**Kick-off memo: below-knee prosthesis with a motor-adjusted socket**

A rehabilitation laboratory wants legs that its study participants can take home. A residual limb shrinks and swells through the day, so the socket must follow it while the wearer walks, and record how the limb sits. Each leg is a left leg built for one person from a scan. We expect about 20 a year.

**Loads**
- Wearer of 100 kg. At toe-off, 1,200 N passes 103 mm ahead of the leg's axis.
- ISO 10328, level P5, before anyone wears it.

**Fit adjustment**
- Three regions (outer front, inner front, back) move separately, at least 4 mm in and 4 mm out, with full travel in 30 s.
- Each region follows 3 degrees of change in the limb's slope.
- Each pushes inward with 250 N anywhere in its travel, holds 400 N without power, and never presses with more than 500 N.
- The leg measures the gap to the liner in three places, and how deep the limb sits.

**Daily use**
- 16 hours on a charge, with 500 adjustments of 1 mm in all three regions. Recharged within 10 hours from a USB charger.
- With a flat battery, the socket can be loosened with a common tool. The leg comes off with a finger push below 25 N.
- At most 3.3 kg with liner, without shoe.
- Between knee and ankle, nothing lies more than 105 mm from the leg's axis, so that loose trousers cover it.
- Sweat and dust; dry weather only.

**Must mate with**
- The laboratory's locking liner: M10 thread in its end, fabric seeded with iron. Its end stands 306 mm above the floor with the shoe on; the socket's front edge is at about 460 mm.
- Modular prosthetic parts: four M6 on a 36 mm square, pyramid alignment, 30 mm tube.

---

**What the loads ask**

Toe-off bends the leg with 1,200 N x 0.103 m = 124 N m. Each moving region must hold 400 N of limb pressure with its motor off. For the swing phase I assume 5 g on the 3.3 kg limit, so the liner's lock sees about 160 N.

**Three regions that move alone**

1. *Three windows with three panels.* A cable reel round the socket would need only one motor, but it squeezes every region together and cannot open one. The panels are 40 x 74 mm (outer front), 40 x 81 mm (inner front) and 45 x 89 mm (rear).

2. *Drives lie along the wall.* A screw pointing at the limb needs no linkage. But a 46 mm gearmotor plus 8 mm of travel, outside a wall about 58 mm from the axis, reaches 112 mm, over the 105 mm limit. Laid along the wall, the drive is a frame 112 x 48 x 14 mm, and the outermost corner between knee and ankle is at about 96 mm.

3. *A straight-line linkage turns the corner.* A wedge would need a separate guide for the panel. Here a 22 mm long link runs from the nut to the panel's tilt rod, and an 11 mm short link joins its middle to a fixed pivot. The rod then moves square to the screw with no guide. Travel is 5.0 mm in and 4.5 mm out.

4. *The panel tilts freely by 4 degrees each way.* Steel stop plates on the tilt rod then meet the frame head, so an empty socket's panels cannot flop inward.

**Enough push at the weakest end**

The linkage's force ratio is rod distance over nut distance: 9.64/19.78 = 0.49 fully open, 0.84 flush, 1.77 closed. The open end sizes the drive.

- *Screw:* M5 x 0.5. The gearhead gives 0.2 N m. With thread friction 0.08 the screw's effective arm is 0.31 mm, so 0.2/0.00031 x 0.9 x 0.49 gives 280 N on the panel. A 1 mm lead would give about 230 N, below the 250 N asked.
- *Holding:* the lead angle is 1.9 degrees against a friction angle of 5.3, so the screw locks itself under a steady load, and the model has no brake.
- *Speed:* 8,600 rpm through 152:1 is 57 rpm. The full stroke takes 17.9 turns, 19 s without load.
- *Bearings:* 400 N on an open panel puts 400/0.49 = 820 N down the screw. A thrust bearing of 1,580 N static rating takes it into the rail frame. Bronze bushes take side load, and the coupling carries torque only.
- *Links and pins:* each short link carries 200 x 22/9.64 = 456 N. Links are 3 mm 42CrMo4; pins are hardened 420 stainless. The fixed pivots and nut pins run at 4 mm, because links lying side by side also twist them.
- *Force limit:* motor current is capped by panel position, 0.47 A open, 0.29 A flush and 0.13 A closed, which keeps a panel at 450 N or less at the friction assumed. The three drivers share one limit, set for the most closed panel that is moving. Panels that this would leave with less than 250 N move in turn.

**A printed socket that carries a person**

5. *Two bonded PA12 cups.* Every socket differs, so tooling never pays. A laminated socket would be stronger for its thickness, but its anchor domes, cable channels and post seats would have to be added afterwards. The shell is 4.6 mm, the bond 0.4 mm and the lining 1.5 mm.

6. *The socket's foot is clamped, not screwed into.* Four M6 on the 36 mm square see 124/(2 x 0.036) = 1.7 kN on each tension bolt, too much to trust to inserts in nylon. Instead 20.8 mm of solid foot lies between the aluminium lock's flange and the sensor housing. The bolts close metal to metal on four sleeves; epoxy takes up the print's scatter.

7. *Actuators are held at three points.* Four screws fix the rails to a foot post in the wall. Two jointed struts run from the frame head to metal anchors, each inserted from inside so that its plate bears behind the wall.

**Height under the limb**

From the liner's end at 306 mm down come the lock, a 17 mm pin sensor, the pyramid adapter, two tube clamps and the foot. That leaves a pylon 116 mm long. In 30 x 3 mm 7075 tube it sees 124,000/1,565 = 79 MPa at toe-off.

**Sensing, power and leads**

The liner's iron lets flat 32 mm coils read the gap through the lining: two towards the rear, one low at the front. A wound coil under the lock reads the locking pin's depth.

One 3.7 V, 7,200 mAh cell feeds a 6 V converter for the motors. All three at their limit draw 2.9 A. At the slowest point 1 mm takes 3.7 s. If load halves that speed, 500 adjustments use 3.0 Ah; electronics at 0.1 A for 16 h use 1.6 Ah.

The wall coils' leads run in channels inside the shell. Motor leads run outside, through inline connectors, and cross neither a moving joint nor an alignment screw.

**Making**

- *Sintered PA12:* socket, panels, sensor housing, case, saddle. No tooling, and each leg can differ.
- *Milled aluminium:* frames, brackets, anchors, lock body. Inside corners have cutter radii; bores that must line up are finished together.
- *Turned:* screws, pins, bushes, forks, coupling.
- *Laser-cut, then reamed:* links and tilt stops.
- *Printed clear resin:* actuator covers.
- *Bought:* gearmotors, bearings, foot, clamps, adapter, liner, battery.

**Assembly and service**

1. Bed the wall anchors and lock in the shell; fit catch, pin sensor and adapter while the lock's bed is wet.
2. Bond in the coils, test them, then bond in the lining.
3. Build each actuator on the bench: motor, bearing, head, linkage, leadscrew, upper bush, panel.
4. Bed and screw its foot post into the wall. Offer the actuator radially into its window, screw it to the post, then fit and adjust the struts. Each gets its cover.
5. Add pylon and foot; align.
6. Fit saddle, case, board and battery; plug in.
7. Home each drive on its open stop. Screw the locking pin into the liner, then calibrate the coils with it.

An actuator comes off outward with its panel once its lead is unplugged and its struts and four rail screws are out.

**Check against the brief**

- Travel 4 mm each way: met, 5.0 in and 4.5 out.
- Full travel in 30 s: 19 s unloaded for each panel, but 38 s at the half speed that the battery sum allows for. The speed under load is to be worked out from the motor's curve, then tested. Three that move in turn take 57 s in all; whether the laboratory wants all three within 30 s is still to be asked; for panels that stand too far apart to move together, that would need a separate current limit for each driver.
- Slope 3 degrees: met, 4.
- 250 N push: met by calculation, 280 N at the worst end; friction to be tested. Together with a closed panel, at the shared 0.13 A, a fully open one would push only about 120 N, so the controller moves such panels in turn.
- 400 N held unpowered: by calculation the screw holds it at rest. Whether it creeps open step by step is to be tested; if it does, the drive needs a brake. The head's floor is 4 mm, because 3 mm would have little reserve, an estimated 212 MPa against 215 to 240 for long life under pulsating load, and if it cracked, the panel would let go in mid-step. At 4 mm it sees 212 x (3/4)² = 119 MPa, and 1.6 mm stays free under the nut of an open panel.
- 500 N maximum: **missed**. It is 450 N by calculation in normal control, but friction below the assumed 0.08 would raise it. If firmware wrongly leaves the limit at its top, a closed panel could push about 1,500 N and bend the strut forks. There is no clutch or force sensor. Each panel needs a force switch that stops its motor's inward drive between 400 and 500 N without the firmware; its room at the bracket and a lead that follows the panel are still to be shown.
- Gap and depth measurement: provided; accuracy to be tested.
- Recording, and following the limb during walking: not shown yet. The supply allows for a memory card, but the logging, and the timing of moves against the 400 N of each step, are firmware to be worked out and tested.
- 16 hours: met by calculation, 4.6 of 7.2 Ah. Recharge: met, about 8 hours at 1 A.
- Flat battery: to be tested; a screwdriver opens each panel from closed to flush in 12 turns, but it must also drive the gearhead backwards.
- Finger release: 15 to 22 N from the spring alone, with no pull on the pin. The catch's friction, and the pull of a hanging leg, come on top and are to be measured; above 25 N, the lock needs a softer spring.
- Mass: met by estimate, about 2.9 kg; to be weighed.
- 105 mm envelope: met, about 96, at the cover of the outer front actuator. The rear one reaches about 94.
- Toe-off and ISO 10328 P5: to be tested. I estimate 10 MPa of tension in the socket's foot at toe-off and 32 MPa at P5, against about 15 for long life and 42 once. The anchors' epoxy is structural too.
- Sweat and dust: **missed**. A cover shields the outer face of each actuator, but the limb's side is open, and neither the actuators nor the case is sealed. Still to be worked out are a flexible shield on the limb's side, with which the panel still travels and tilts, and a seal at every opening of the case. Rain stays excluded.
- Interfaces: met; the front edge is at 459 mm.

The model below has no force switches, no shields on the limb's side and no seals on the case yet, so I hold back its release.

design.py (build123d, millimetres) builds the pieces and their assembly, and ends with product, the parts list, where each made piece names the folder of its shop programs. Its other words: bodies: what moves as one, the first standing still; joins: how the copies of a body hold; joints: a tree, each at 0 in the pose drawn; after: joints that move first; holds_by: the pair that keeps a setting, or hand, or load; stops: copies that meet at the end of a range; loops: pins that close a linkage; couples: gears, screws, belts and cables; springs: their two ends; cables: drawn only; order: each copy with the way it comes from, and how far; show: about six seconds of the product at work; comes_out: pulls right out; bends: pressed aside as the other moves; carries: the load of its use; yearly: how many are made in a year; spec: the ratings, loads, sizes and flows of such a product; drives: what moves each axis; tools: tool points with their payload. Part 1 of 3:

FILE: design.py
"""Below-knee prosthesis with three motor-driven socket panels: left leg, toes toward -y, outer side toward +x."""

import math
from functools import cache

from build123d import *


# ---------------------------------------------------------------- socket
# Rows of a lofted body: z, x0, x1, y0, y1, fullness (2 is an ellipse), egg (wider at the rear).
BASE_Z = 280
NECK = [(BASE_Z, -28, 28, -28, 28, 5.2, 0), (288, -31, 31, -31, 31, 4.4, 0), (304, -32, 32, -33, 32, 4, 0), (316, -34, 36, -38, 35, 3.1, 0.02), (327, -37, 42, -43, 40, 2.4, 0.05),
        (338, -40, 47, -48, 45, 2.1, 0.08)]
DISTAL = [(306, -20, 20, -20, 20, 2, 0), (311, -25, 25, -25, 25, 2, 0), (322, -32, 35, -35, 33, 2, 0.04), (338, -38, 45, -45, 43, 2, 0.08)]
SHAFT = [(360, -45, 54, -53, 51, 2, 0.12), (385, -51, 62, -57, 57, 2, 0.15), (410, -56, 67, -61, 62, 2, 0.16),
         (435, -62, 69, -64, 65, 2, 0.16), (448, -64, 70, -65, 66, 2, 0.15), (470, -67, 71, -67, 72, 2, 0.15), (495, -68, 71, -68, 73, 2, 0.15), (532, -68, 71, -68, 73, 2, 0.15)]
# Height of the brim, every 15 degrees from the front toward the outer side
BRIM = [459, 464, 478, 506, 521, 525, 525, 520, 503, 481, 469, 466, 465, 466, 469, 481, 503, 520, 524, 518, 495, 472, 463, 460]
# Depths under the outside
CHANNEL_DEPTH, COIL_DEPTH, SHELL_WALL, BOND, WALL, LINER_GAP, LINER_WALL = 3.2, 4.2, 4.6, 0.4, 6.5, 0.3, 5
BRIM_R, LINING_R, PANEL_R = 2, 1.2, 2  # edges that meet the limb or a hand are rounded
BED, BED_R, PILOT_H, PILOT_PLAY, BOLT_ROOM = 0.5, 4.8, 26, 0.15, (7, 2)  # the lock's epoxy bed and its corner, the lining's square pilot, and its room for the bolts' tips
WINDOW_R, WINDOW_FLARE = 19, 0.11
COIL_D, COIL_T = 32, 0.3
COILS = {"Front": (0, 353), "Outer": (124, 376), "Inner": (-124, 376)}  # azimuth and height
CHANNEL_Z, CHANNEL_W, EXIT_AZ, EXIT_D, GROMMET_L, GROMMET_IN = 334, 4, 124, 7, 6, 1.5  # the coils' leads

# ---------------------------------------------------------------- actuator
# Its own frame: z up the leadscrew from the fixed pivots, y toward the limb.
# Azimuth from the front, radius and height of the fixed pivots, outward lean, panel's width, first rail hole used, panel's height over and under the tilt rod
STATIONS = {"Outer": (52, 79.5, 391, 12, 40, 2, 33, 41), "Inner": (-65, 71.5, 398, 11, 40, 2, 40, 41),
            "Rear": (180, 77.5, 387, 12, 45, 4, 42, 47)}
# Struts, on the -x and the +x side: rise, splay, toe-in of the wall fork, length of the threaded rod
STRUTS = {"Outer": ((38, 18, 20, 16), (48, 20, 20, 16)), "Inner": ((48, 19, 20, 16), (37, 26, 15, 20)), "Rear": ((50, 23, 20, 20), (42, 16, 10, 20))}
STROKE_IN, STROKE_OUT, TILT = 5.0, 4.5, 4
LINK, LINK_W, LINK_T, LINK_ANGLE = 22, 7, 3, 40  # Scott Russell linkage: the short link is half as long. Fully closed, it is still 30 degrees short of toggle
NUT_DROP, ROD_Y = LINK * math.cos(math.radians(LINK_ANGLE)), LINK * math.sin(math.radians(LINK_ANGLE))
FRAME_T, HEAD_W, HEAD_TOP, HEAD_BOTTOM, HEAD_FLOOR, HEAD_ROOF, HEAD_R, INSIDE_R, RAIL_R = 14, 48, 9.5, -34.5, 4, 4, 5, 2, 1.6
HEAD_WALL = 4
RAIL_W, RAIL_GAP, RAIL_END, BAR_T, MOTOR_Z, MOTOR_PLATE = 34, 18.6, -102.5, 4, -55.5, 2
RAIL_X, RAIL_HOLE, RAIL_FIRST, RAIL_PITCH, RAIL_HOLES = 13, 5, -43.5, 6.25, 9
MOTOR_D, MOTOR_L, MOTOR_BOSS, MOTOR_SCREW_X, SHAFT_D, SHAFT_L = 17, 46, 6, 6.1, 3, 12
MOTOR_RPM, GEAR_RATIO, THREAD_FRICTION, BALL_FRICTION, LINK_EFFICIENCY = 8600, 152, 0.08, 0.003, 0.9  # the thread is PTFE-coated and greased, in bronze
ACCESS_W, ROOF_HOLE, PILOT_D, PILOT_DEPTH, MOTOR_SLOT = 3.2, 6, 12.1, 0.6, 6.1  # ways for the driver, the thrust bearing's pilot, and the way for the motor's boss
THRUST_BORE, THRUST_D, THRUST_H, RACE_T, RACE_PLAY, THRUST_SEAT = 6, 12, 4.5, 1.3, 0.2, 12.02  # F6-12M thrust ball bearing
THRUST_Z, THRUST_FLANGE, THRUST_FLANGE_T, THRUST_SPIGOT = HEAD_BOTTOM - PILOT_DEPTH, 9, 1.5, 4  # and the loose collar that stands in it
LOWER_BUSH_D, LOWER_BUSH_L, BUSH_PRESS = 7, BAR_T - PILOT_DEPTH, 0.04  # it is reamed again once it is pressed in
UPPER_BUSH_D, UPPER_BUSH_PITCH, UPPER_BUSH_THREAD, UPPER_BUSH_L, UPPER_BUSH_SEAT, UPPER_BUSH_PLAY, BUSH_SLOT = 8, 0.5, 2.8, 7, 6, 0.04, (1.5, 1)  # M8 x 0.5, with a pilot
BUSH_TAP_DEPTH, BUSH_DRILL_DEPTH, BUSH_SHOULDER, BUSH_CORNER = 3, 3.8, 7.3, 0.2  # its shoulder seats on the floor of the tapped hole
STEM_W, STEM_R, LEDGE_W, LEDGE_Z, LEDGE_T = 7.6, 1.3, 13, 1, 3  # a ledge hangs from the head's roof, and stops the tilt and both ends of the stroke
SCREW_D, LEAD, THREAD_TOP, JOURNAL_D, JOURNAL_PLAY, SCREW_END, SCREW_TOP = 5, 0.5, -0.5, 3.5, 0.08, -43.1, 9.3  # the coat takes 0.03 of the journals' play
SCREW_COLLAR_D, SCREW_COLLAR_T, SCREW_PLAY = 5.8, 1.5, 0.1  # the screw's own collar runs under the upper bush, with this end play
SHOULDER_Z, SCREW_COLLAR_Z = THRUST_Z + THRUST_H + THRUST_FLANGE_T, HEAD_TOP - UPPER_BUSH_L - SCREW_PLAY
FLAT, FLAT_L, HAND_SLOT = 0.4, 3.6, (0.8, 1.2)  # a screwdriver in the slot opens a panel without power
COUPLING_D, COUPLING_L, COUPLING_Z, COUPLING_BORE, COUPLING_DRILL, GRUB_Z = 9, 10, -49, 4.6, 3.3, 2.2
COUPLING_GROOVES, GROOVE_W, GROOVE_DEPTH = (3.9, 6.1), 0.5, 0.3
BLOCK_D, BLOCK_W, BLOCK_T, BLOCK_H = 21, 19.8, 16, 9
NUT_D, NUT_L, FLANGE_D, FLANGE_T, NUT_SCREWS, NUT_SCREW_ANGLE = 9, 13, 25, 3, 8, 35  # the nut's top meets the ledge 0.2 past the panel's closed end
PIN_D, PIN_RUN, PIN_HEAD, PIN_HEAD_T, STUB_D, STUB_PRESS, STUB_L = 3, 2.96, 5, 1.2, 3.5, 3.52, 4.5
TRUNNION_D, TRUNNION_RUN = 4, 3.96  # the nut pins and the fixed pivots are thicker: they also take the twist of the links, which lie side by side
PIVOT_SEAT, MID_SEAT, SEAT_PRESS, SEAT_RIM, PIVOT_CENTRE = 6, 4.5, 0.015, 0.75, 1.5  # the overhung pins are thick up to the short link
CLIP_GROOVE, CLIP_D, CLIP_T, CLIP_SLOT, CLIP_LAND, END_PLAY = 2.3, 6, 0.6, 0.65, 1.6, 0.1  # DIN 6799 2.3
LINK_GAP, SPACER_D, SPACER_BORE, LONG_X = 2, 5, 3.1, 10
SHORT_X, EAR_X, ROD_GRIP = LONG_X + LINK_T + LINK_GAP, LONG_X - END_PLAY, 2 * (LONG_X + LINK_T) + END_PLAY
BRACKET_D, BRACKET_T, BRACKET_FLAT, EAR_H, EAR_T, EAR_R = 30, 2.5, 1.5, 4.5, 3, 4
STOP_T, STOP_REACH, STOP_HUB, STOP_BACK, STOP_KEY, STOP_R = 2, 16.5, 3.5, 2.3, 0.1, 0.8  # tilt stops
STOP_X = EAR_X - EAR_T - STOP_T
SPACER_L = 2 * STOP_X - END_PLAY
POST_H, POST_T, POST_SUNK, POST_GROOVE, POST_RELIEF, POST_SINK, POST_INSERT = 19, 7, 3.5, 14, 2.5, 2.3, 8
COLLAR_D, COLLAR_T, COLLAR_L, COLLAR_BORE, COLLAR_SPIGOT, COVER_NUT_L = 6.3, 1.5, 5, 3.2, 4.9, 7
STRUT_Z, FORK_D, FORK_L, FORK_SLOT, FORK_DEPTH, FORK_PIN = -19, 5, 13, 2, 3.2, 2
FORK_FLANGE, FORK_FLANGE_T, FORK_SUNK, FORK_FILLET, FORK_STUD, FORK_STUD_L, FORK_RUN_OUT, FORK_STUD_HOLE, FORK_SEAT = 10, 1.5, 1, 2, 5, 8.3, 1.6, 5.2, 10.1  # the frame fork's flange is sunk in the head
EYE_L, EYE_THREAD, EYE_DRILL, EYE_HOLE, TONGUE, ROD_IN = 10.5, 5.3, 6.2, 2.1, 1.9, 4.5
BOSS, ANCHOR_POST, ANCHOR_ANGLE, ANCHOR_SHOWN = (21, 11), (10, 17, 2.5), 45, 12  # the dome's half-axes, the anchor's post in it, and the wall fork's slant and length from the dome's top
GABLE_OUT, GABLE_W, GABLE_TOP = 2, 10, 4.6  # the post ends in a gable, with one face square to the fork
ANCHOR_PLATE, ANCHOR_PLATE_T, ANCHOR_EDGE, ANCHOR_POCKET_R, ANCHOR_H, ANCHOR_SHIFT = (18, 24, 8), 2, 0.8, 1.5, 8, 3.3
WALL_FORK_L, FOOT_D, FOOT_PITCH, FOOT_L = 17.5, 7, 0.75, 9  # the wall fork's threaded foot
ANCHOR_MOUTH, ANCHOR_SLANT = Vector(0, -ANCHOR_SHIFT, 0), Vector(0, 0, -1).rotate(Axis.X, ANCHOR_ANGLE)
GABLE_FACE = ANCHOR_MOUTH - ANCHOR_SLANT * GABLE_OUT
RIDGE = GABLE_FACE + ANCHOR_SLANT.rotate(Axis.X, 90) * GABLE_W / 2
PRINT_PLAY = 0.25  # a side, where a piece lies in a printed seat
COVER_T, COVER_RISE, COVER_LIP, COVER_R = 2, 2.5, 2.5, 1.8  # on each actuator
LEAD_IN = 0.3
CLEAR = {1.6: 2, 2.5: 2.9, 3: 3.4, 4: 4.5, 6: 6.6}  # clearance holes

# ---------------------------------------------------------------- lock, pin sensor and pylon
BOLTS = 36  # four-hole face of modular prostheses: M6 on a 36 mm square
LOCK_W, LOCK_R, LOCK_H, LOCK_T, LOCK_BORE, LOCK_CASE = 48, 6, 29, 11, 7.4, (38, 19, 9)  # a flange for the bolts, and the catch's case under it
LOCK_EDGE, LOCK_MOUTH, SLEEVE_SEAT = 4, 15, (9.2, 1)  # radius of the flange's lower edge, the pin's lead-in, and the spot faces for the sleeves
PLATE_T, PLATE_PLAY = 3, 0.3
LOCK_Z = BASE_Z + PLATE_T + PLATE_PLAY
LOCK_TOP = LOCK_Z + LOCK_H
CATCH_W, CATCH_H, CATCH_BACK, CATCH_FRONT, CATCH_LIP, CATCH_EYE, CATCH_RELIEF, RELEASE = 14, 8, 15, 9, 1.1, 8, 11, 1.6
SPRING_D, SPRING_WIRE, SPRING_FITTED, SPRING_FREE, SPRING_SEAT, SPRING_COILS = 6, 0.8, 10, 13.5, 2, 6  # 15 N shut, 22 N open
CATCH_R, CATCH_PLAY, POCKET_R, STEM_HOLE = 3.2, 0.2, 3, 5.4
SPRING_END, SPRING_CHANNEL = CATCH_FRONT - SPRING_SEAT + SPRING_FITTED, 8.4
BUTTON_D, BUTTON_T, STEM_D, STEM_L, STEM_THREAD, STEM_RELIEF, STEM_NECK = 10, 3, 5, 11.5, 6.5, 1.3, 3
GUARD_W, GUARD_X = 14, -24.5  # the button lies sunk in a notch of the socket's foot
FUNNEL_D, FUNNEL_H, DISH_H, FUNNEL_SUNK, FUNNEL_PRESS = 38, 2, 9, 8, 0.1
FUNNEL_Z = LOCK_TOP - FUNNEL_SUNK
NOTCH_PITCH, NOTCHES, LOCK_PIN_D, NOTCH_D, NOTCH_W, STUD_D, STUD_L, PIN_FLANGE, PIN_FLANGE_T = 3, 7, 7, 4.6, 1.3, 10, 13, 15, 1.5
STUD_RELIEF, STUD_NECK, PIN_TIP, PIN_TIP_D, PIN_FLATS = 2.5, 7.8, 3, 3.4, 13
SEAT_Z = FUNNEL_Z + FUNNEL_H  # the liner's end rests in the dish above this
SENSOR_W, SENSOR_R, SENSOR_H, SENSOR_WALL, SENSOR_WELL, SLEEVE_D, FORMER_D, WINDING_D = 48, 6, 17, 2, 24, 9, 10.5, 13
SENSOR_Z = BASE_Z - SENSOR_H
SLEEVE_L = LOCK_TOP - LOCK_T + SLEEVE_SEAT[1] - SENSOR_Z
ADAPTER_T, BOLT_SUNK, DOME_R, DOME_SUNK = 11, 6.5, 25, 17.5  # pyramid on a 50 mm spherical base
PYRAMID_TOP, PYRAMID_W, PYRAMID_ANGLE, GRUB_AT = 35.5, 17, 15, 30  # heights from the sphere's centre
CLAMP_D, CLAMP_RIM, CLAMP_STOP, CLAMP_END, PYLON_D, PYLON_WALL = 40, 20.5, 40, 73, 30, 3  # 30 mm tube of modular prostheses
CLAMP_LUG, CLAMP_LUG_W, CLAMP_SCREW_Z = 20.5, 17, 65
KNEE_BALL, ANKLE_BALL = SENSOR_Z - ADAPTER_T + DOME_SUNK, 73.5
PYLON_L = KNEE_BALL - ANKLE_BALL - 2 * CLAMP_STOP

# ---------------------------------------------------------------- foot and shoe
SOLE_H = 30
SOLE = [(0, -52, 62, -226, 73, 2.7, -0.2), (5, -55, 65, -229, 77, 2.7, -0.2), (17, -56, 66, -230, 78, 2.7, -0.2), (SOLE_H, -54, 63, -228, 75, 2.7, -0.2)]
UPPER = [(24, -50, 59, -225, 71, 2.7, -0.2), (42, -49, 58, -223, 72, 2.6, -0.19), (53, -45, 55, -211, 72, 2.5, -0.16), (61, -41, 52, -183, 71, 2.4, -0.11), (68, -38, 49, -146, 70, 2.3, -0.04),
         (80, -35, 45, -114, 68, 2.2, 0.04), (95, -33, 42, -92, 66, 2.2, 0.1), (115, -30, 39, -72, 65, 2.2, 0.12), (146, -27, 36, -50, 64, 2.2, 0.12)]
COLLAR = [(-70, 136), (-46, 137), (-30, 124), (-10, 103), (14, 97), (44, 103), (80, 114)]  # y and z of the shoe's opening
LEATHER, OVERLAY, SEAM, SHELL_TOP, FOAM = 3, 1.2, 1.5, 86, 5
EYELETS, EYELET_X, EYELET_D, THROAT_X, LACE = (72, 80, 90, 102, 115, 128), 17, 5, 5, 3.4
KEEL_W, KEEL_Z = 44, 80

# ---------------------------------------------------------------- electronics
PACK_AZ, PACK_LEAN, PACK_Z = 15, 3, 181
CASE_X, CASE_Z, CASE_L, CASE_W, CASE_H, CASE_WALL, CASE_R, LID_T = 33, -9, 134, 56, 20, 2, 6, 2  # the case ends below the key's way to the outer alignment screw
LID_BOSSES, LID_BOSS, LID_POST, LID_WELL, CASE_SCREWS = [(-61.5, -22.5), (-61.5, 22.5)], 9, 7.5, 5.2, 24
BOARD_L, BOARD_W, BOARD_T, BOARD_X, BOARD_Z, BOARD_R = 98, 50, 1.6, 15, 6.5, 4
BOARD_SCREWS, LID_POSTS = [(-45, -21), (-45, 21), (-20, 21), (-20, -21)], [(45, -9), (45, 9)]  # the lid's upper screws hold the board's upper end too
BOARD_HOLES = BOARD_SCREWS + LID_POSTS
# Places of the board's sockets along its edges
MOTOR_SOCKETS, COIL_SOCKETS, BATTERY_SOCKET, USB_X, SWITCH_SOCKET_Y = (26, 10, -6), (42, 30.5, 19, 7.5), -4, 41, -11
SWITCH_X, SWITCH_Z = -44.5, 10.5
USB_AXIS, USB_OPENING = 1.25, (12, 9.5)  # over the board; it passes a Micro-B plug's body of 10.6 x 8.5
MOTOR_PLUG, COIL_PLUG, POWER_PLUG, SWITCH_PLUG = (6, 2, 4.8), (4, 2, 4.8), (3, 2.5, 6), (2, 2.5, 6)  # ways, pitch and height: JST PH and XH
SOCKET_DEEP, PLUG_IN, INLINE = 7.6, 4.5, (14, 6, 22)
BATTERY = (46, 15, 96)
BATTERY_AT = (2, -31.5, 8)
SADDLE_Z, SADDLE_H, SADDLE_W, SADDLE_SCREW, SADDLE_GAP, CAP_T = -10, 38, 48, (40, 28), 1, 6
SHELF_W, SHELF_T, SHELF_DEEP = 30, 4, 11
CASE_SCREW_X = SADDLE_Z - CASE_Z
STRAP_Z, STRAP_W, STRAP_T = -14, 20, 1.5
STRAND, COIL_LEAD, POWER_LEAD, SLEEVE_AT = 1, 1, 1.8, (59, 30, 285)


# ================================================================ helpers
def station(name):
    azimuth, radius, height, lean = STATIONS[name][:4]
    return Rot(0, 0, azimuth) * Pos(0, -radius, height) * Rot(lean, 0, 0)


def aim(at, z, x=None):
    """The place at a point, with its z axis (and x axis) along the given directions."""
    return Location(Plane(origin=at, x_dir=x, z_dir=z))


def spot(place, *p):
    return tuple((place * Pos(*p)).position)


def way(place, *v):
    return tuple((place * Pos(*v)).position - place.position)


def half_section(*points):
    """A sketch of (radius, z) points, to be revolved about z."""
    with BuildSketch(Plane.XZ) as sketch:
        Polygon(*dict.fromkeys(points), align=None)
    return sketch.sketch


def bore(at, along, d, depth, lead=0.0, far_lead=0.0, point=False):
    """The room of a hole from its mouth, with lead-in chamfers or a drill's point."""
    r = d / 2
    outline = [(0, 0), (r + lead, 0), (r, lead), (r, depth - far_lead), (r + far_lead, depth), (0, depth + 0.3 * d * point)]
    return aim(at, along) * Solid.revolve(Face(Wire.make_polygon([(x, 0, z) for x, z in dict.fromkeys(outline)])), 360, Axis.Z)


def hole(*sizes, **more):
    add(bore(*sizes, **more), mode=Mode.SUBTRACT)


def rod(at, along, d, length):
    return Solid.make_cylinder(d / 2, length, Plane(origin=at, z_dir=along))


def corners(w, h):
    return [(sx * w / 2, sy * h / 2) for sx in (-1, 1) for sy in (-1, 1)]


def blend(rows, s):
    """The row at s, on curves through the given rows that never overshoot them."""
    rates = [[(v - u) / (b[0] - a[0]) for u, v in zip(a, b)] for a, b in zip(rows, rows[1:])]
    slopes = [rates[0], *([2 * p * q / (p + q) if p * q > 0 else 0 for p, q in zip(a, b)] for a, b in zip(rates, rates[1:])), rates[-1]]
    k = max(0, min(sum(r[0] <= s for r in rows) - 1, len(rows) - 2))
    h = rows[k + 1][0] - rows[k][0]
    t = (s - rows[k][0]) / h
    return [(1 + 2 * t) * (1 - t) ** 2 * a + t * (1 - t) ** 2 * h * p + t * t * (3 - 2 * t) * b + t * t * (t - 1) * h * q for a, b, p, q in zip(rows[k], rows[k + 1], slopes[k], slopes[k + 1])]


def evened(rows, count):
    """Rows at even steps along the surface."""
    fine = [blend(rows, rows[0][0] + (rows[-1][0] - rows[0][0]) * k / 400) for k in range(401)]
    run = [0]
    for a, b in zip(fine, fine[1:]):
        run.append(run[-1] + math.hypot(b[0] - a[0], 0.6 * max(abs(v - u) for u, v in zip(a[1:5], b[1:5]))))
    return [fine[min(range(401), key=lambda i: abs(run[i] - run[-1] * k / (count - 1)))] for k in range(count)]


def ring(points):
    return Wire([Edge.make_spline([Vector(p) for p in points], periodic=True, parameters=list(range(len(points) + 1)))])


def lofted(rows, count=28):
    """A smooth solid along z through its rows."""
    wires = [ring([outline_point(row, 2 * math.pi * (k / count + 1 / 8)) for k in range(count)]) for row in rows]
    return Solid.make_loft(wires)


def outline_point(row, t):
    z, x0, x1, y0, y1, n, egg = row
    reach = (abs(math.cos(t)) ** n + abs(math.sin(t)) ** n) ** (-1 / n)
    u, v = reach * math.cos(t), reach * math.sin(t)
    return (x0 + x1) / 2 + (x1 - x0) / 2 * u * (1 + egg * v), (y0 + y1) / 2 + (y1 - y0) / 2 * v, z


def within(row, x, y):
    _, x0, x1, y0, y1, n, egg = row
    v = (2 * y - y0 - y1) / (y1 - y0)
    return abs(v) < 1 and abs((2 * x - x0 - x1) / (x1 - x0) / (1 + egg * v)) ** n + abs(v) ** n < 1


def crossing(inside, start, direction, reach=250.0):
    """The point where a ray from start leaves or enters a body."""
    start, direction, low, high = Vector(start), Vector(direction), 0.0, reach
    for _ in range(20):
        mid = (low + high) / 2
        low, high = (mid, high) if inside(start + direction * mid) == inside(start) else (low, mid)
    return start + direction * low


@cache
def layer_rows(depth):
    """The socket's rows at a depth under its outside."""
    rows, out = evened(DISTAL + SHAFT, 26), []
    for k, r in enumerate(rows):
        a, b = rows[max(k - 1, 0)], rows[min(k + 1, len(rows) - 1)]
        flare = math.atan2((b[2] - b[1] + b[4] - b[3] - a[2] + a[1] - a[4] + a[3]) / 4, b[0] - a[0])
        inward = depth * math.cos(flare)
        out.append((r[0] + depth * math.sin(flare), r[1] + inward, r[2] - inward, r[3] + inward, r[4] - inward, *r[5:]))
    return out


@cache
def layer(depth):
    return lofted(layer_rows(depth))


def in_layer(depth):
    return lambda p: within(blend(layer_rows(depth), p.Z), p.X, p.Y)


def radial(azimuth):
    return Vector(math.sin(math.radians(azimuth)), -math.cos(math.radians(azimuth)), 0)


def wall_point(azimuth, z, depth):
    return crossing(in_layer(depth), (0, 0, z), radial(azimuth))


@cache
def above_brim():
    """The ring of room above the trim line; the edge stands square to the wall."""
    step = 360 / len(BRIM)
    rims = [ring([radial(180 + k * step) * r + Vector(0, 0, BRIM[k - len(BRIM) // 2]) for k in range(len(BRIM))]).edge() for r in (35, 110)]
    return Solid.extrude(Face.make_surface_from_curves(*rims), Vector(0, 0, 90))


@cache
def window(name, flare=WINDOW_FLARE):
    """A panel's outline along its travel; its window flares from that toward the outside."""
    wide, _, above, below = STATIONS[name][4:]
    with BuildPart(mode=Mode.PRIVATE) as prism:
        for depth in (10, 44):
            grow = flare * (44 - depth)
            with BuildSketch(Plane.XZ.offset(-depth)):
                with Locations((0, (above - below) / 2)):
                    RectangleRounded(wide + 2 * grow, above + below + 2 * grow, WINDOW_R + grow)
        loft()
    return station(name) * prism.part


def post_z(name):
    return RAIL_FIRST - (STATIONS[name][5] + 1) * RAIL_PITCH


def post_pad(name):
    """The swelling of the wall that carries a foot post; the post bears on its upper lip."""
    front = FRAME_T / 2 + POST_T - POST_SUNK
    with BuildPart(mode=Mode.PRIVATE) as pad:
        for depth, wider, higher, lower, r in ((0, 6, 4.5, 3, 4), (5, 7, 5.5, 5, 6), (12, 9, 6.5, 10, 10), (26, 10, 7, 18, 14)):
            with BuildSketch(Plane.XZ.offset(-front - depth)):
                with Locations((0, post_z(name) + (higher - lower) / 2)):
                    RectangleRounded(RAIL_W + wider, POST_H + higher + lower, r)
        loft()
    return station(name) * pad.part


def strut(name, side):
    """A strut's frame pin, wall pin and wall seat, its direction, the wall fork's, and the pins', in the actuator's frame."""
    *angles, rod_length = STRUTS[name][side > 0]
    rise, splay, toe = map(math.radians, angles)
    up, out = Vector(0, math.cos(rise), math.sin(rise)), Vector(side, 0, 0)
    along, fork = up * math.cos(splay) + out * math.sin(splay), up * math.cos(toe) - out * math.sin(toe)
    low = out * (HEAD_W / 2 + FORK_L) + Vector(0, 0, STRUT_Z)
    high = low + along * (rod_length + 2 * (EYE_L - ROD_IN))
    return low, high, high + fork * FORK_L, along, fork, Vector(1, 0, 0).cross(up)


@cache
def anchor(name, side):
    """A wall anchor's place: the origin is the middle of its outer face, z points outward, and its hole slants toward +y."""
    _, pin, _, _, fork, _ = strut(name, side)
    inward = Vector(way(station(name), *fork))
    mouth = Vector(spot(station(name), *pin)) + inward * ANCHOR_SHOWN
    foot = crossing(in_layer(0), mouth, inward, 20)
    azimuth = math.degrees(math.atan2(foot.X, -foot.Y))
    normal = (wall_point(azimuth + 2, foot.Z, 0) - wall_point(azimuth - 2, foot.Z, 0)).cross(wall_point(azimuth, foot.Z + 2, 0) - wall_point(azimuth, foot.Z - 2, 0))
    across = inward.cross(normal).normalized()
    return aim(mouth, -inward.rotate(Axis((0, 0, 0), across), -ANCHOR_ANGLE), across) * Pos(0, ANCHOR_SHIFT, 0)


def rounded_outline(sizes, play=0.0):
    with BuildSketch(mode=Mode.PRIVATE) as sketch:
        RectangleRounded(sizes[0] + 2 * play, sizes[1] + 2 * play, sizes[2] + play)
    return sketch.sketch


def edges_on(edges, depth):
    """Those of the edges that lie at this depth under the socket's outside."""
    return [e for e in edges if all(in_layer(depth - 0.3)(e @ t) and not in_layer(depth + 0.3)(e @ t) for t in (0.1, 0.5, 0.9))]


def brim_edges(part, depth):
    brim = max((f for f in part.faces() if f.bounding_box().min.Z > min(BRIM) - 3), key=lambda f: f.area)
    return edges_on(brim.edges(), depth)


def on_window(edge):
    return any(window(name).shell().distance_to(edge @ 0.3) < 0.01 for name in STATIONS)


def coil_zone(name, d):
    azimuth, z = COILS[name]
    return rod(Vector(0, 0, z) + radial(azimuth) * 15, radial(azimuth), d, 70)


PACK = Rot(0, 0, PACK_AZ) * Pos(0, 0, PACK_Z) * Rot(0, -PACK_LEAN, 0)
CASE = PACK * aim((CASE_X, 0, CASE_Z), (1, 0, 0), (0, 0, 1))
BOARD = CASE * Pos(BOARD_X, 0, BOARD_Z)
SIDES = (-1, 1)


# ================================================================ socket
def lock_seat():
    """The room of the lock's flange and its bed, open upward."""
    with BuildPart(mode=Mode.PRIVATE) as room:
        extrude(Pos(0, 0, LOCK_TOP - LOCK_T - BED) * rounded_outline((LOCK_W, LOCK_W, LOCK_R), PRINT_PLAY), amount=LOCK_T + PILOT_H + 5)
        fillet(room.faces().sort_by(Axis.Z)[0].edges(), BED_R)
    return room.part


def anchor_boss():
    """The dome over an anchor, just under the anchor's outer face. Its cap is 3.9 thick at the least; a strut's 370 N gives it 5 to 8 MPa of tension."""
    with BuildPart(mode=Mode.PRIVATE) as dome:
        with BuildSketch(Plane.XZ):
            with Locations((0, -BOSS[1] - 0.2)):
                Ellipse(*BOSS)
            split(bisect_by=Plane.YZ)
        revolve(axis=Axis.Z)
    return dome.part


def anchor_pocket():
    """The room of an anchor's plate, open toward the limb."""
    with BuildPart(mode=Mode.PRIVATE) as room:
        extrude(Pos(0, 0, ANCHOR_PLATE_T - ANCHOR_H) * rounded_outline(ANCHOR_PLATE, PRINT_PLAY), amount=-9)
        fillet(room.faces().sort_by(Axis.Z)[-1].edges(), ANCHOR_POCKET_R)
    return room.part


# The foot lies between the lock's flange and the sensor housing, and passes the leg's moment on as pressure. It is 21 deep, and its seat ends in a wide radius where the wall has begun to thicken.
# Without any help from the lock's bond, toe-off (124 N m) gives 10 MPa of tension at the most, and ISO 10328 P5 (415 N m) 32 MPa; the print bears 15 for good and 42 once.
def make_socket_shell():
    anchors = [anchor(name, side) for name in STATIONS for side in SIDES]
    back, button_z = FRAME_T / 2 + POST_T, LOCK_Z + (CATCH_H + CATCH_PLAY) / 2
    channels = rod((0, 0, CHANNEL_Z - CHANNEL_W / 2), (0, 0, 1), 120, CHANNEL_W)  # ways for the coils' leads
    for azimuth, z in COILS.values():
        channels += Rot(0, 0, azimuth) * Solid.make_box(CHANNEL_W, 70, z - COIL_D / 2 + CHANNEL_W - CHANNEL_Z, Plane((-CHANNEL_W / 2, -85, CHANNEL_Z)))
    with BuildPart() as part:
        add(lofted(evened(NECK + SHAFT, 30)))
        add([post_pad(name) for name in STATIONS])
        add([place * anchor_boss() for place in anchors])
        add([layer(SHELL_WALL), channels & layer(CHANNEL_DEPTH)], mode=Mode.SUBTRACT)
        add([coil_zone(name, COIL_D + 2) & layer(COIL_DEPTH) for name in COILS], mode=Mode.SUBTRACT)  # seats of the coils
        add([above_brim(), *[window(name) for name in STATIONS]], mode=Mode.SUBTRACT)
        fillet(brim_edges(part, 0), BRIM_R)
        for place in anchors:  # each anchor goes in from inside, and its plate bears on the dome
            add(place * anchor_pocket(), mode=Mode.SUBTRACT)
            extrude(place * rounded_outline(ANCHOR_POST, PRINT_PLAY), amount=ANCHOR_H, both=True, mode=Mode.SUBTRACT)
        add(lock_seat(), mode=Mode.SUBTRACT)
        extrude(Pos(0, 0, BASE_Z) * rounded_outline(LOCK_CASE, PRINT_PLAY), amount=LOCK_H, mode=Mode.SUBTRACT)  # the catch comes out this way
        with BuildSketch(Plane.YZ.offset(GUARD_X)):  # the button's notch
            with Locations((0, button_z - GUARD_W / 2)):
                SlotCenterToCenter(GUARD_W, GUARD_W, rotation=90)
        extrude(amount=-GUARD_W, mode=Mode.SUBTRACT)
        with BuildSketch(*[Plane(station(name) * Pos(0, back, post_z(name)) * Rot(90, 0, 0)) for name in STATIONS]):
            RectangleRounded(RAIL_W + 2 * PRINT_PLAY, POST_H + 2 * PRINT_PLAY, INSIDE_R)
        extrude(amount=POST_T, mode=Mode.SUBTRACT)
        add([*[bore((x, y, BASE_Z), (0, 0, 1), SLEEVE_D + 2 * PRINT_PLAY, LOCK_H, 0.5) for x, y in corners(BOLTS, BOLTS)],
             bore((0, 0, button_z), (-1, 0, 0), STEM_D + 1, LOCK_W), bore(Vector(0, 0, CHANNEL_Z) + radial(EXIT_AZ) * 60, -radial(EXIT_AZ), EXIT_D, 35),
             *[bore(spot(station(name), 0, back, post_z(name)), way(station(name), 0, 1, 0), 5, POST_INSERT + 1.5) for name in STATIONS]], mode=Mode.SUBTRACT)
    return part.part


def make_socket_lining():  # its square pilot stands on the lock and lines up the windows
    with BuildPart() as part:
        add(layer(SHELL_WALL + BOND))
        extrude(Pos(0, 0, LOCK_TOP) * rounded_outline((LOCK_W, LOCK_W, LOCK_R), PRINT_PLAY - PILOT_PLAY), amount=PILOT_H)
        add(layer(WALL), mode=Mode.SUBTRACT)
        split(bisect_by=Plane.XY.offset(LOCK_TOP), keep=Keep.TOP)
        hole((0, 0, LOCK_TOP), (0, 0, 1), FUNNEL_D + 2 * PRINT_PLAY, DISH_H, 0.5)
        for x, y in corners(BOLTS, BOLTS):
            hole((x, y, LOCK_TOP), (0, 0, 1), *BOLT_ROOM)
        add(above_brim(), mode=Mode.SUBTRACT)
        fillet(brim_edges(part, WALL), LINING_R)
        for name in STATIONS:
            add(window(name), mode=Mode.SUBTRACT)
        fillet([e for e in edges_on(part.edges(), WALL) if on_window(e)], LINING_R)
    return part.part


def panel(name):
    place, floor = station(name), ROD_Y + EAR_H + BRACKET_T
    with BuildPart() as part:
        add(window(name, 0) & layer(0))
        add(place * Solid.make_cone(BRACKET_D / 2 + 1.8, BRACKET_D / 2 + 3.8, 6, Plane((0, floor - BRACKET_T + 0.3, 0), z_dir=(0, 1, 0))))
        add(layer(WALL), mode=Mode.SUBTRACT)
        fillet(edges_on(part.edges(), WALL), PANEL_R)
        extrude(place * (Plane.XZ.offset(-floor) * bracket_outline(PRINT_PLAY)), amount=6, mode=Mode.SUBTRACT)
    return part.part


def make_outer_panel():
    return panel("Outer")


def make_inner_panel():
    return panel("Inner")


def make_rear_panel():
    return panel("Rear")


def wall_coil(name):  # a flexible spiral, bonded in its seat behind the lining
    with BuildPart() as part:
        add(coil_zone(name, COIL_D) & layer(COIL_DEPTH + 0.05))
        add(layer(COIL_DEPTH + 0.05 + COIL_T), mode=Mode.SUBTRACT)
    return part.part


def make_front_coil():
    return wall_coil("Front")


def make_outer_coil():
    return wall_coil("Outer")


def make_inner_coil():
    return wall_coil("Inner")


def make_wall_anchor():
    front, back = -ANCHOR_POST[1] / 2, ANCHOR_POST[1] / 2
    with BuildPart() as part:
        extrude(Pos(0, 0, -ANCHOR_H) * rounded_outline(ANCHOR_PLATE), amount=ANCHOR_PLATE_T)
        chamfer(part.faces().sort_by(Axis.Z)[-1].edges(), ANCHOR_EDGE)
        extrude(Pos(0, 0, GABLE_TOP) * rounded_outline(ANCHOR_POST), amount=-ANCHOR_H - GABLE_TOP)
        with BuildSketch(Plane.YZ):
            Polygon((front, RIDGE.Z - RIDGE.Y + front), (RIDGE.Y, RIDGE.Z), (RIDGE.Y + RIDGE.Z, 0), (back, 0), (back, GABLE_W), (front, GABLE_W), align=None)
        extrude(amount=ANCHOR_POST[0], both=True, mode=Mode.SUBTRACT)
        hole(GABLE_FACE, ANCHOR_SLANT, FOOT_D, 3 * ANCHOR_H)
    return part.part


def make_lead_grommet():
    with BuildPart() as part:
        Cylinder(EXIT_D / 2, GROMMET_L, align=(Align.CENTER, Align.CENTER, Align.MIN))
        hole((0, 0, 0), (0, 0, 1), 3.4, GROMMET_L, 0.6, 0.6)
    return part.part


def make_liner():
    """It stands 0.3 clear of the wall and the flush panels all round, and its umbrella lies in the lock's dish."""
    (rim, top), (floor, low) = [(r, FUNNEL_Z + z + 0.1) for r, z in funnel_outlines()[1][:2]]
    with BuildPart() as part:
        add(layer(WALL + LINER_GAP))
        split(bisect_by=Plane.XY.offset(top), keep=Keep.TOP)
        revolve(half_section((0, low), (floor, low), (rim - 0.5, top - 0.4), (rim - 0.5, top), (0, top)), Axis.Z)
        add(layer(WALL + LINER_GAP + LINER_WALL).split(Plane.XY.offset(SEAT_Z + STUD_L + 4), Keep.TOP), mode=Mode.SUBTRACT)
        split(bisect_by=Plane.XY.offset(SHAFT[-1][0] - 2), keep=Keep.BOTTOM)
        hole((0, 0, SEAT_Z), (0, 0, 1), STUD_D, STUD_L + 1.5)  # threaded umbrella
    return part.part


# ================================================================ actuator
def head_opening():
    """In x and z. The ledge hangs from the roof on a stem, and a tilt stop's tail runs in the slot at each side."""
    wall, roof = HEAD_W / 2 - HEAD_WALL, HEAD_TOP - HEAD_ROOF
    half = [(wall, HEAD_BOTTOM + HEAD_FLOOR), (wall, roof), (STEM_W / 2, roof), (STEM_W / 2, LEDGE_Z), (LEDGE_W / 2, LEDGE_Z), (LEDGE_W / 2, LEDGE_Z - LEDGE_T)]
    with BuildSketch(mode=Mode.PRIVATE) as sketch:
        Polygon(*half, *[(-x, z) for x, z in half[::-1]], align=None)
        fillet([v for v in sketch.vertices() if abs(v.X) > wall - 0.1], INSIDE_R)
        fillet([v for v in sketch.vertices() if abs(v.X) < STEM_W / 2 + 0.1], STEM_R)
    return sketch.sketch


def make_frame_head():
    height, opening = HEAD_TOP - HEAD_BOTTOM, head_opening()
    with BuildPart() as part:
        with BuildSketch(Plane.XZ):
            with Locations((0, HEAD_BOTTOM + height / 2)):
                RectangleRounded(HEAD_W, height, HEAD_R)
            add(opening, mode=Mode.SUBTRACT)
        extrude(amount=FRAME_T / 2, both=True)
        chamfer(part.faces().filter_by(Plane.XZ).edges(), LEAD_IN)
        # Seats of the thrust bearing and the upper bush
        hole((0, 0, HEAD_BOTTOM), (0, 0, 1), THRUST_SEAT, HEAD_FLOOR, LEAD_IN)
        hole((0, 0, HEAD_TOP), (0, 0, -1), UPPER_BUSH_SEAT, HEAD_TOP - LEDGE_Z + LEDGE_T)
        hole((0, 0, HEAD_TOP), (0, 0, -1), UPPER_BUSH_D - UPPER_BUSH_PITCH, BUSH_DRILL_DEPTH)
        hole((0, 0, HEAD_TOP - BUSH_DRILL_DEPTH), (0, 0, -1), UPPER_BUSH_SEAT, LEAD_IN, BUSH_CORNER)
        hole((0, 0, HEAD_TOP), (0, 0, -1), UPPER_BUSH_D, BUSH_TAP_DEPTH, LEAD_IN)
        hole((HEAD_W / 2, 0, 0), (-1, 0, 0), PIVOT_SEAT, HEAD_W, LEAD_IN, LEAD_IN)  # both pivots in line, through the middle of the ledge
        for side in SIDES:
            hole((side * RAIL_X, 0, HEAD_BOTTOM), (0, 0, 1), CLEAR[3], HEAD_FLOOR)
            hole((side * RAIL_X, 0, HEAD_TOP), (0, 0, -1), ROOF_HOLE, HEAD_ROOF, LEAD_IN)  # way for a frame screw and its driver
            hole((side * HEAD_W / 2, 0, STRUT_Z), (-side, 0, 0), FORK_STUD_HOLE, HEAD_WALL)
            hole((side * HEAD_W / 2, 0, STRUT_Z), (-side, 0, 0), FORK_SEAT, FORK_SUNK)
    return part.part


def make_rail_frame():
    window_top, window_bottom = HEAD_BOTTOM - BAR_T, MOTOR_Z + MOTOR_PLATE
    with BuildPart() as part:
        with BuildSketch(Plane.XZ):
            with Locations((0, (HEAD_BOTTOM + RAIL_END) / 2)):
                Rectangle(RAIL_W, HEAD_BOTTOM - RAIL_END)
            with Locations((0, (window_top + window_bottom) / 2)):
                RectangleRounded(RAIL_GAP, window_top - window_bottom, RAIL_R, mode=Mode.SUBTRACT)
            with Locations((0, MOTOR_Z - MOTOR_L)):
                RectangleRounded(RAIL_GAP, 2 * MOTOR_L, RAIL_R, mode=Mode.SUBTRACT)
                with Locations((0, -MOTOR_L / 2)):
                    Rectangle(RAIL_GAP, MOTOR_L, mode=Mode.SUBTRACT)
        extrude(amount=FRAME_T / 2, both=True)
        for x, z in rail_holes():
            hole((x, -FRAME_T / 2, z), (0, 1, 0), RAIL_HOLE, FRAME_T, LEAD_IN, LEAD_IN)
        # Top bar: seats of the thrust bearing and the lower bush, and ways for the motor screws
        hole((0, 0, HEAD_BOTTOM), (0, 0, -1), PILOT_D, PILOT_DEPTH)
        hole((0, 0, HEAD_BOTTOM), (0, 0, -1), LOWER_BUSH_D, BAR_T)
        for side in SIDES:
            hole((side * MOTOR_SCREW_X, 0, HEAD_BOTTOM), (0, 0, -1), ACCESS_W, BAR_T)
        # The motor slides into its plate from the limb's side
        with BuildSketch(Plane.XY.offset(MOTOR_Z)):
            with Locations((0, FRAME_T / 2)):
                SlotCenterToCenter(FRAME_T, MOTOR_SLOT, rotation=90)
        extrude(amount=MOTOR_PLATE, mode=Mode.SUBTRACT)
        for side in SIDES:
            hole((side * MOTOR_SCREW_X, 0, MOTOR_Z), (0, 0, 1), CLEAR[1.6], MOTOR_PLATE)
            hole((side * RAIL_X, 0, HEAD_BOTTOM), (0, 0, -1), 3, HEAD_BOTTOM - RAIL_FIRST)
    return part.part


def rail_holes():
    return [(side * RAIL_X, RAIL_FIRST - k * RAIL_PITCH) for side in SIDES for k in range(RAIL_HOLES)]


def make_gearmotor():
    """Gearhead, motor and encoder; the mounting face is at z = 0."""
    r = MOTOR_D / 2
    with BuildPart() as part:
        revolve(half_section((SHAFT_D / 2 + 0.02, 1.5), (MOTOR_BOSS / 2, 1.5), (MOTOR_BOSS / 2, 0), (r - 1.1, 0), (r - 0.4, -0.7), (r - 0.4, -21), (r, -21.5), (r, -29), (r - 0.3, -29.3),
                             (r - 0.3, -MOTOR_L + 2.5), (r - 1.5, -MOTOR_L + 2), (r - 1.5, -MOTOR_L), (0, -MOTOR_L), (0, -6), (SHAFT_D / 2 + 0.02, -6)), Axis.Z)
        for side in SIDES:
            hole((side * MOTOR_SCREW_X, 0, 0), (0, 0, -1), 1.6, 4)
    return part.part


def make_gearmotor_shaft():
    with BuildPart() as part:
        revolve(half_section((0, -5.95), (SHAFT_D / 2 - 0.01, -5.95), (SHAFT_D / 2 - 0.01, SHAFT_L - LEAD_IN), (SHAFT_D / 2 - LEAD_IN, SHAFT_L), (0, SHAFT_L)), Axis.Z)
        with Locations((0, -SHAFT_D + FLAT, SHAFT_L)):
            Box(SHAFT_D, SHAFT_D, 14, mode=Mode.SUBTRACT)
    return part.part


def make_coupling():
    r, c = COUPLING_D / 2, LEAD_IN
    grooves = [(radius, z + way * GROOVE_W / 2) for z in COUPLING_GROOVES for radius, way in ((r, -1), (r - GROOVE_DEPTH, -1), (r - GROOVE_DEPTH, 1), (r, 1))]
    with BuildPart() as part:
        revolve(half_section((0, 0), (r - c, 0), (r, c), *grooves, (r, COUPLING_L - c), (r - c, COUPLING_L), (0, COUPLING_L)), Axis.Z)
        hole((0, 0, 0), (0, 0, 1), SHAFT_D, COUPLING_L)
        hole((0, 0, COUPLING_L), (0, 0, -1), JOURNAL_D, COUPLING_BORE, c)
        hole((0, 0, COUPLING_L), (0, 0, -1), COUPLING_DRILL, COUPLING_BORE + 0.5)
        for z in (GRUB_Z, COUPLING_L - GRUB_Z):
            hole((0, -r, z), (0, 1, 0), 2.5, r)
    return part.part


def leadscrew_outline():
    """Radius and z from the lower journal's end to the upper one's. The shoulder takes the limb's push, the collar any pull."""
    journal, r, collar_r, under, c = (JOURNAL_D - JOURNAL_PLAY) / 2, SCREW_D / 2, SCREW_COLLAR_D / 2, SCREW_COLLAR_Z - SCREW_COLLAR_T, LEAD_IN
    return [(journal - c, SCREW_END), (journal, SCREW_END + c), (journal, SHOULDER_Z), (r - c, SHOULDER_Z), (r, SHOULDER_Z + c), (r, under - collar_r + r), (collar_r, under),
            (collar_r, SCREW_COLLAR_Z), (journal, SCREW_COLLAR_Z), (journal, SCREW_TOP - c), (journal - c, SCREW_TOP)]


def make_leadscrew():
    with BuildPart() as part:
        revolve(half_section((0, SCREW_END), *leadscrew_outline(), (0, SCREW_TOP)), Axis.Z)
        with Locations((0, -JOURNAL_D + FLAT, SCREW_END)):  # a flat for the coupling's set screw, which carries torque only
            Box(SCREW_D, JOURNAL_D, 2 * FLAT_L, mode=Mode.SUBTRACT)
        with Locations((0, 0, SCREW_TOP)):
            Box(2 * SCREW_D, HAND_SLOT[0], 2 * HAND_SLOT[1], mode=Mode.SUBTRACT)
    return part.part


def bush(outline, inside):
    with BuildPart() as part:
        revolve(half_section((inside / 2, outline[0][1]), *outline, (inside / 2, outline[-1][1])), Axis.Z)
    return part.part


def upper_bush_outline():
    """From the thrust face upward."""
    pilot, neck, r, c = (UPPER_BUSH_SEAT - UPPER_BUSH_PLAY) / 2, BUSH_SHOULDER / 2, UPPER_BUSH_D / 2, LEAD_IN
    face, seat, start = HEAD_TOP - UPPER_BUSH_L, HEAD_TOP - BUSH_DRILL_DEPTH, HEAD_TOP - UPPER_BUSH_THREAD
    return [(pilot - c, face), (pilot, face + c), (pilot, seat), (neck, seat), (neck, start), (r, start + r - neck), (r, HEAD_TOP)]


def make_upper_bush():  # takes the screw's side load and its pull; a forked bit in its slot draws it home, and its shoulder keeps the threadlocker from the journal
    with BuildPart() as part:
        add(bush(upper_bush_outline(), JOURNAL_D))
        with Locations((0, 0, HEAD_TOP)):
            Box(2 * UPPER_BUSH_D, BUSH_SLOT[0], 2 * BUSH_SLOT[1], mode=Mode.SUBTRACT)
    return part.part


def lower_bush_outline():
    r = (LOWER_BUSH_D + BUSH_PRESS) / 2
    return [(r - LEAD_IN, -LOWER_BUSH_L), (r, LEAD_IN - LOWER_BUSH_L), (r, 0)]


def make_lower_bush():
    return bush(lower_bush_outline(), JOURNAL_D)


def thrust_collar_outline():
    """The flange bears on the bearing at z = 0."""
    r = THRUST_BORE / 2 - 0.01
    return [(r - LEAD_IN, -THRUST_SPIGOT), (r, LEAD_IN - THRUST_SPIGOT), (r, 0), (THRUST_FLANGE / 2, 0), (THRUST_FLANGE / 2, THRUST_FLANGE_T)]


def make_thrust_collar():  # a dry slip fit, shut in between the screw's shoulder and the bearing; the thrust turns it with the screw
    return bush(thrust_collar_outline(), JOURNAL_D)


def nut_screws():
    return [(side * NUT_SCREWS * math.cos(math.radians(NUT_SCREW_ANGLE)), side * NUT_SCREWS * math.sin(math.radians(NUT_SCREW_ANGLE))) for side in SIDES]


def lead_nut_outline():
    """The flange's upper face is at z = 0."""
    r, c = NUT_D / 2 - 0.02, LEAD_IN
    return [(r - c, NUT_L), (r, NUT_L - c), (r, 0), (FLANGE_D / 2 - c, 0), (FLANGE_D / 2, -c), (FLANGE_D / 2, -FLANGE_T)]

def make_lead_nut():
    with BuildPart() as part:
        revolve(half_section((0, NUT_L), *lead_nut_outline(), (0, -FLANGE_T)), Axis.Z)
        Box(FLANGE_D + 2, BLOCK_T, 4 * NUT_L, mode=Mode.INTERSECT)
        hole((0, 0, NUT_L), (0, 0, -1), SCREW_D, NUT_L + FLANGE_T)
        for x, y in nut_screws():
            hole((x, y, 0), (0, 0, -1), CLEAR[2.5], FLANGE_T)
    return part.part


def block_outline():
    with BuildSketch() as sketch:
        Circle(BLOCK_D / 2)
        Rectangle(BLOCK_W, BLOCK_T, mode=Mode.INTERSECT)
    return sketch.sketch


def make_nut_block():
    with BuildPart() as part:
        extrude(block_outline(), amount=BLOCK_H / 2, both=True)
        hole((0, 0, -BLOCK_H / 2), (0, 0, 1), NUT_D, BLOCK_H, 0.5, LEAD_IN)
        for x, y in nut_screws():
            hole((x, y, -BLOCK_H / 2), (0, 0, 1), 2.5, BLOCK_H)
        for side in SIDES:
            hole((side * BLOCK_W / 2, 0, 0), (-side, 0, 0), STUB_D, BLOCK_W / 2)
    return part.part


LONG_HOLES, SHORT_HOLES = ((0, TRUNNION_D), (LINK / 2, MID_SEAT), (LINK, PIN_D)), ((0, TRUNNION_D), (LINK / 2, PIN_D))


def link(holes):
    length = holes[-1][0]
    with BuildPart() as part:
        with BuildSketch():
            with Locations((length / 2, 0)):
                SlotCenterToCenter(length, LINK_W)
        extrude(amount=LINK_T)
        for x, d in holes:
            hole((x, 0, LINK_T), (0, 0, -1), d, LINK_T, LEAD_IN)
    return part.part


def make_long_link():
    return link(LONG_HOLES)


def make_short_link():
    return link(SHORT_HOLES)


def pin_head(shank, head=PIN_HEAD):
    """Radius and z of a pin's head, which bears at z = 0."""
    return [(shank / 2, 0), (head / 2, 0), (head / 2, PIN_HEAD_T - LEAD_IN), (head / 2 - LEAD_IN, PIN_HEAD_T)]


PIVOT_GRIP, MID_GRIP = HEAD_W / 2 - SHORT_X + END_PLAY, 2 * LINK_T + LINK_GAP + END_PLAY


def clip_pin_outline(grip, seat=None, journal=PIN_RUN):
    """A headed pin from its tip; with a seat, it is that thick and tight up to the link that runs on its end."""
    run, end, step = journal / 2, -grip - CLIP_LAND, LINK_T + 2 * END_PLAY - grip
    tip = [(run - LEAD_IN, end), (run, end + LEAD_IN)]
    if not seat:
        return [*tip, *pin_head(journal)]
    r = (seat + SEAT_PRESS) / 2
    return [*tip, (run, step), (r - LEAD_IN, step), (r, step + LEAD_IN), *pin_head(2 * r, seat + 2 * SEAT_RIM)]


def clip_pin(grip, seat=None, journal=PIN_RUN):
    with BuildPart() as part:
        revolve(half_section((0, -grip - CLIP_LAND), *clip_pin_outline(grip, seat, journal), (0, PIN_HEAD_T)), Axis.Z)
        revolve(half_section((CLIP_GROOVE / 2, -grip), (PIN_D, -grip), (PIN_D, -grip - CLIP_SLOT), (CLIP_GROOVE / 2, -grip - CLIP_SLOT)), Axis.Z, mode=Mode.SUBTRACT)
    return part.part


def make_pivot_pin():
    with BuildPart() as part:
        add(clip_pin(PIVOT_GRIP, PIVOT_SEAT, TRUNNION_RUN))
        hole((0, 0, PIN_HEAD_T), (0, 0, -1), PIVOT_CENTRE, PIN_HEAD_T, point=True)  # centre hole
    return part.part


def make_link_pin():
    return clip_pin(MID_GRIP, MID_SEAT)


def make_tilt_rod():
    return clip_pin(ROD_GRIP)


def nut_pin_outline():
    stub, step = STUB_PRESS / 2, -LINK_T - 2 * END_PLAY
    return [(stub - LEAD_IN, step - STUB_L), (stub, step - STUB_L + LEAD_IN), (stub, step), (TRUNNION_RUN / 2, step), *pin_head(TRUNNION_RUN, TRUNNION_D + 2 * SEAT_RIM)]


def make_nut_pin():
    outline = nut_pin_outline()
    with BuildPart() as part:
        revolve(half_section((0, outline[0][1]), *outline, (0, PIN_HEAD_T)), Axis.Z)
    return part.part


def make_spacer():  # it meets the head's ledge just past the open end of the stroke, where the encoder is homed
    with BuildPart() as part:
        Cylinder(SPACER_D / 2, SPACER_L)
        Hole(SPACER_BORE / 2)
    return part.part


def stop_outline():
    """About the tilt rod, x toward the limb. At full tilt one flank of the tail lies on the head's roof, or the other on its ledge: on 6 mm2 or more, wherever the panel stands."""
    sin, cos, key = math.sin(math.radians(TILT)), math.cos(math.radians(TILT)), EAR_H - STOP_KEY
    upper, lower = lambda reach: (HEAD_TOP - HEAD_ROOF - reach * sin) / cos, lambda reach: (LEDGE_Z + reach * sin) / cos
    with BuildSketch(mode=Mode.PRIVATE) as sketch:
        Polygon((key, -STOP_HUB), (key, upper(STOP_BACK)), (-STOP_BACK, upper(STOP_BACK)), (-STOP_REACH, upper(STOP_REACH)), (-STOP_REACH, lower(STOP_REACH)), (-STOP_BACK, lower(STOP_BACK)), (-STOP_BACK, -STOP_HUB), align=None)
        fillet([v for v in sketch.vertices() if v.X < 0 and v.Y < upper(STOP_BACK) - 0.1], STOP_R)
    return sketch.sketch


def make_tilt_stop():  # its square end bears on the bracket's base, so it tilts with the panel
    with BuildPart() as part:
        extrude(stop_outline(), amount=STOP_T)
        hole((0, 0, 0), (0, 0, 1), PIN_D, STOP_T)
    return part.part


def bracket_outline(play=0.0):
    """A disc with a flat that clocks it in the panel."""
    with BuildSketch() as sketch:
        Circle(BRACKET_D / 2 + play)
        with Locations((0, -BRACKET_D)):
            Rectangle(BRACKET_D, BRACKET_D + 2 * (BRACKET_FLAT - play), mode=Mode.SUBTRACT)
    return sketch.sketch


def make_panel_bracket():
    """The tilt rod's axis is x; the base lies toward the limb, along +y."""
    with BuildPart() as part:
        extrude(Plane.XZ.offset(-EAR_H) * bracket_outline(), amount=-BRACKET_T)
        for side in SIDES:
            with BuildSketch(Plane.YZ.offset(side * (EAR_X - EAR_T / 2))):
                Circle(EAR_R)
                Rectangle(EAR_H, 2 * EAR_R, align=(Align.MIN, Align.CENTER))
                Circle(PIN_D / 2, mode=Mode.SUBTRACT)
            extrude(amount=EAR_T / 2, both=True)
    return part.part


def make_foot_post():
    """Its face to the rails is y = 0."""
    with BuildPart() as part:
        with BuildSketch(Plane.XZ):
            RectangleRounded(RAIL_W, POST_H, INSIDE_R)
        extrude(amount=-POST_T)
        Box(POST_GROOVE, 2 * POST_RELIEF, POST_H, mode=Mode.SUBTRACT)  # room for the motor
        for x, z in corners(2 * RAIL_X, 2 * RAIL_PITCH):
            hole((x, 0, z), (0, 1, 0), 3, POST_T)
        hole((0, POST_RELIEF, 0), (0, 1, 0), CLEAR[4], POST_T - POST_RELIEF, POST_SINK)
    return part.part


def collar_outline(length):
    r = COLLAR_SPIGOT / 2
    return [(r - LEAD_IN, -length), (r, LEAD_IN - length), (r, 0), (COLLAR_D / 2, 0), (COLLAR_D / 2, COLLAR_T)]


def collar(inside, length):
    with BuildPart() as part:
        revolve(half_section((inside / 2, -length), *collar_outline(length), (inside / 2, COLLAR_T)), Axis.Z)
    return part.part


def make_rail_collar():
    return collar(COLLAR_BORE, COLLAR_L)


def make_cover_nut():
    return collar(3, COVER_NUT_L)


def knuckle_blank(foot, pin_hole):
    """A ball-ended bar; foot is its outline from the shank to the far end, where a third number is a fillet's radius. The pin's axis is x."""
    r = FORK_D / 2
    with BuildPart(mode=Mode.PRIVATE) as part:
        with BuildSketch(Plane.XZ):
            with BuildLine():
                outline = [(r, 0), *foot, (0, foot[-1][1]), (0, r)]
                for a, b in zip(outline, outline[1:]):
                    RadiusArc(a[:2], b[:2], b[2]) if b[2:] else Line(a[:2], b)
                RadiusArc((r, 0), (0, r), -r)
            make_face()
        revolve(axis=Axis.Z)
        hole((-r, 0, 0), (1, 0, 0), pin_hole, FORK_D)
    return part.part


def plain_foot(length):
    return [(FORK_D / 2, LEAD_IN - length), (FORK_D / 2 - LEAD_IN, -length)]


def flared(root, radius):
    """The fillet from a fork's shank to the face at z = root."""
    return [(FORK_D / 2, root + radius), (FORK_D / 2 + radius, root, -radius)]


def stud_foot():
    seat, r = -FORK_L - FORK_SUNK, FORK_STUD / 2
    root = seat + FORK_FLANGE_T
    return [*flared(root, FORK_FILLET), (FORK_FLANGE / 2, root), (FORK_FLANGE / 2, seat), (r, seat), (r, seat - FORK_STUD_L + 0.5), (r - 0.5, seat - FORK_STUD_L)]


def threaded_foot():
    r = FOOT_D / 2
    return [*flared(FOOT_L - WALL_FORK_L, r - FORK_D / 2), (r, 0.5 - WALL_FORK_L), (r - 0.5, -WALL_FORK_L)]


def fork(foot):  # a knuckle on a fork that swivels until it is locked has the two axes of the universal joint
    with BuildPart() as part:
        add(knuckle_blank(foot, FORK_PIN))
        Box(FORK_SLOT, 2 * FORK_D, 2 * FORK_DEPTH, mode=Mode.SUBTRACT)
    return part.part


def make_frame_fork():
    return fork(stud_foot())


def make_wall_fork():
    return fork(threaded_foot())


def make_strut_eye():
    with BuildPart() as part:
        add(knuckle_blank(plain_foot(EYE_L), EYE_HOLE))
        hole((0, 0, -EYE_L), (0, 0, 1), 2.5, EYE_DRILL, point=True)
        hole((0, 0, -EYE_L), (0, 0, 1), 3, EYE_THREAD)
        with Locations(*[(side * (TONGUE + FORK_D) / 2, 0, 0) for side in SIDES]):
            Box(FORK_D, 2 * FORK_D, 2 * FORK_DEPTH, mode=Mode.SUBTRACT)
    return part.part
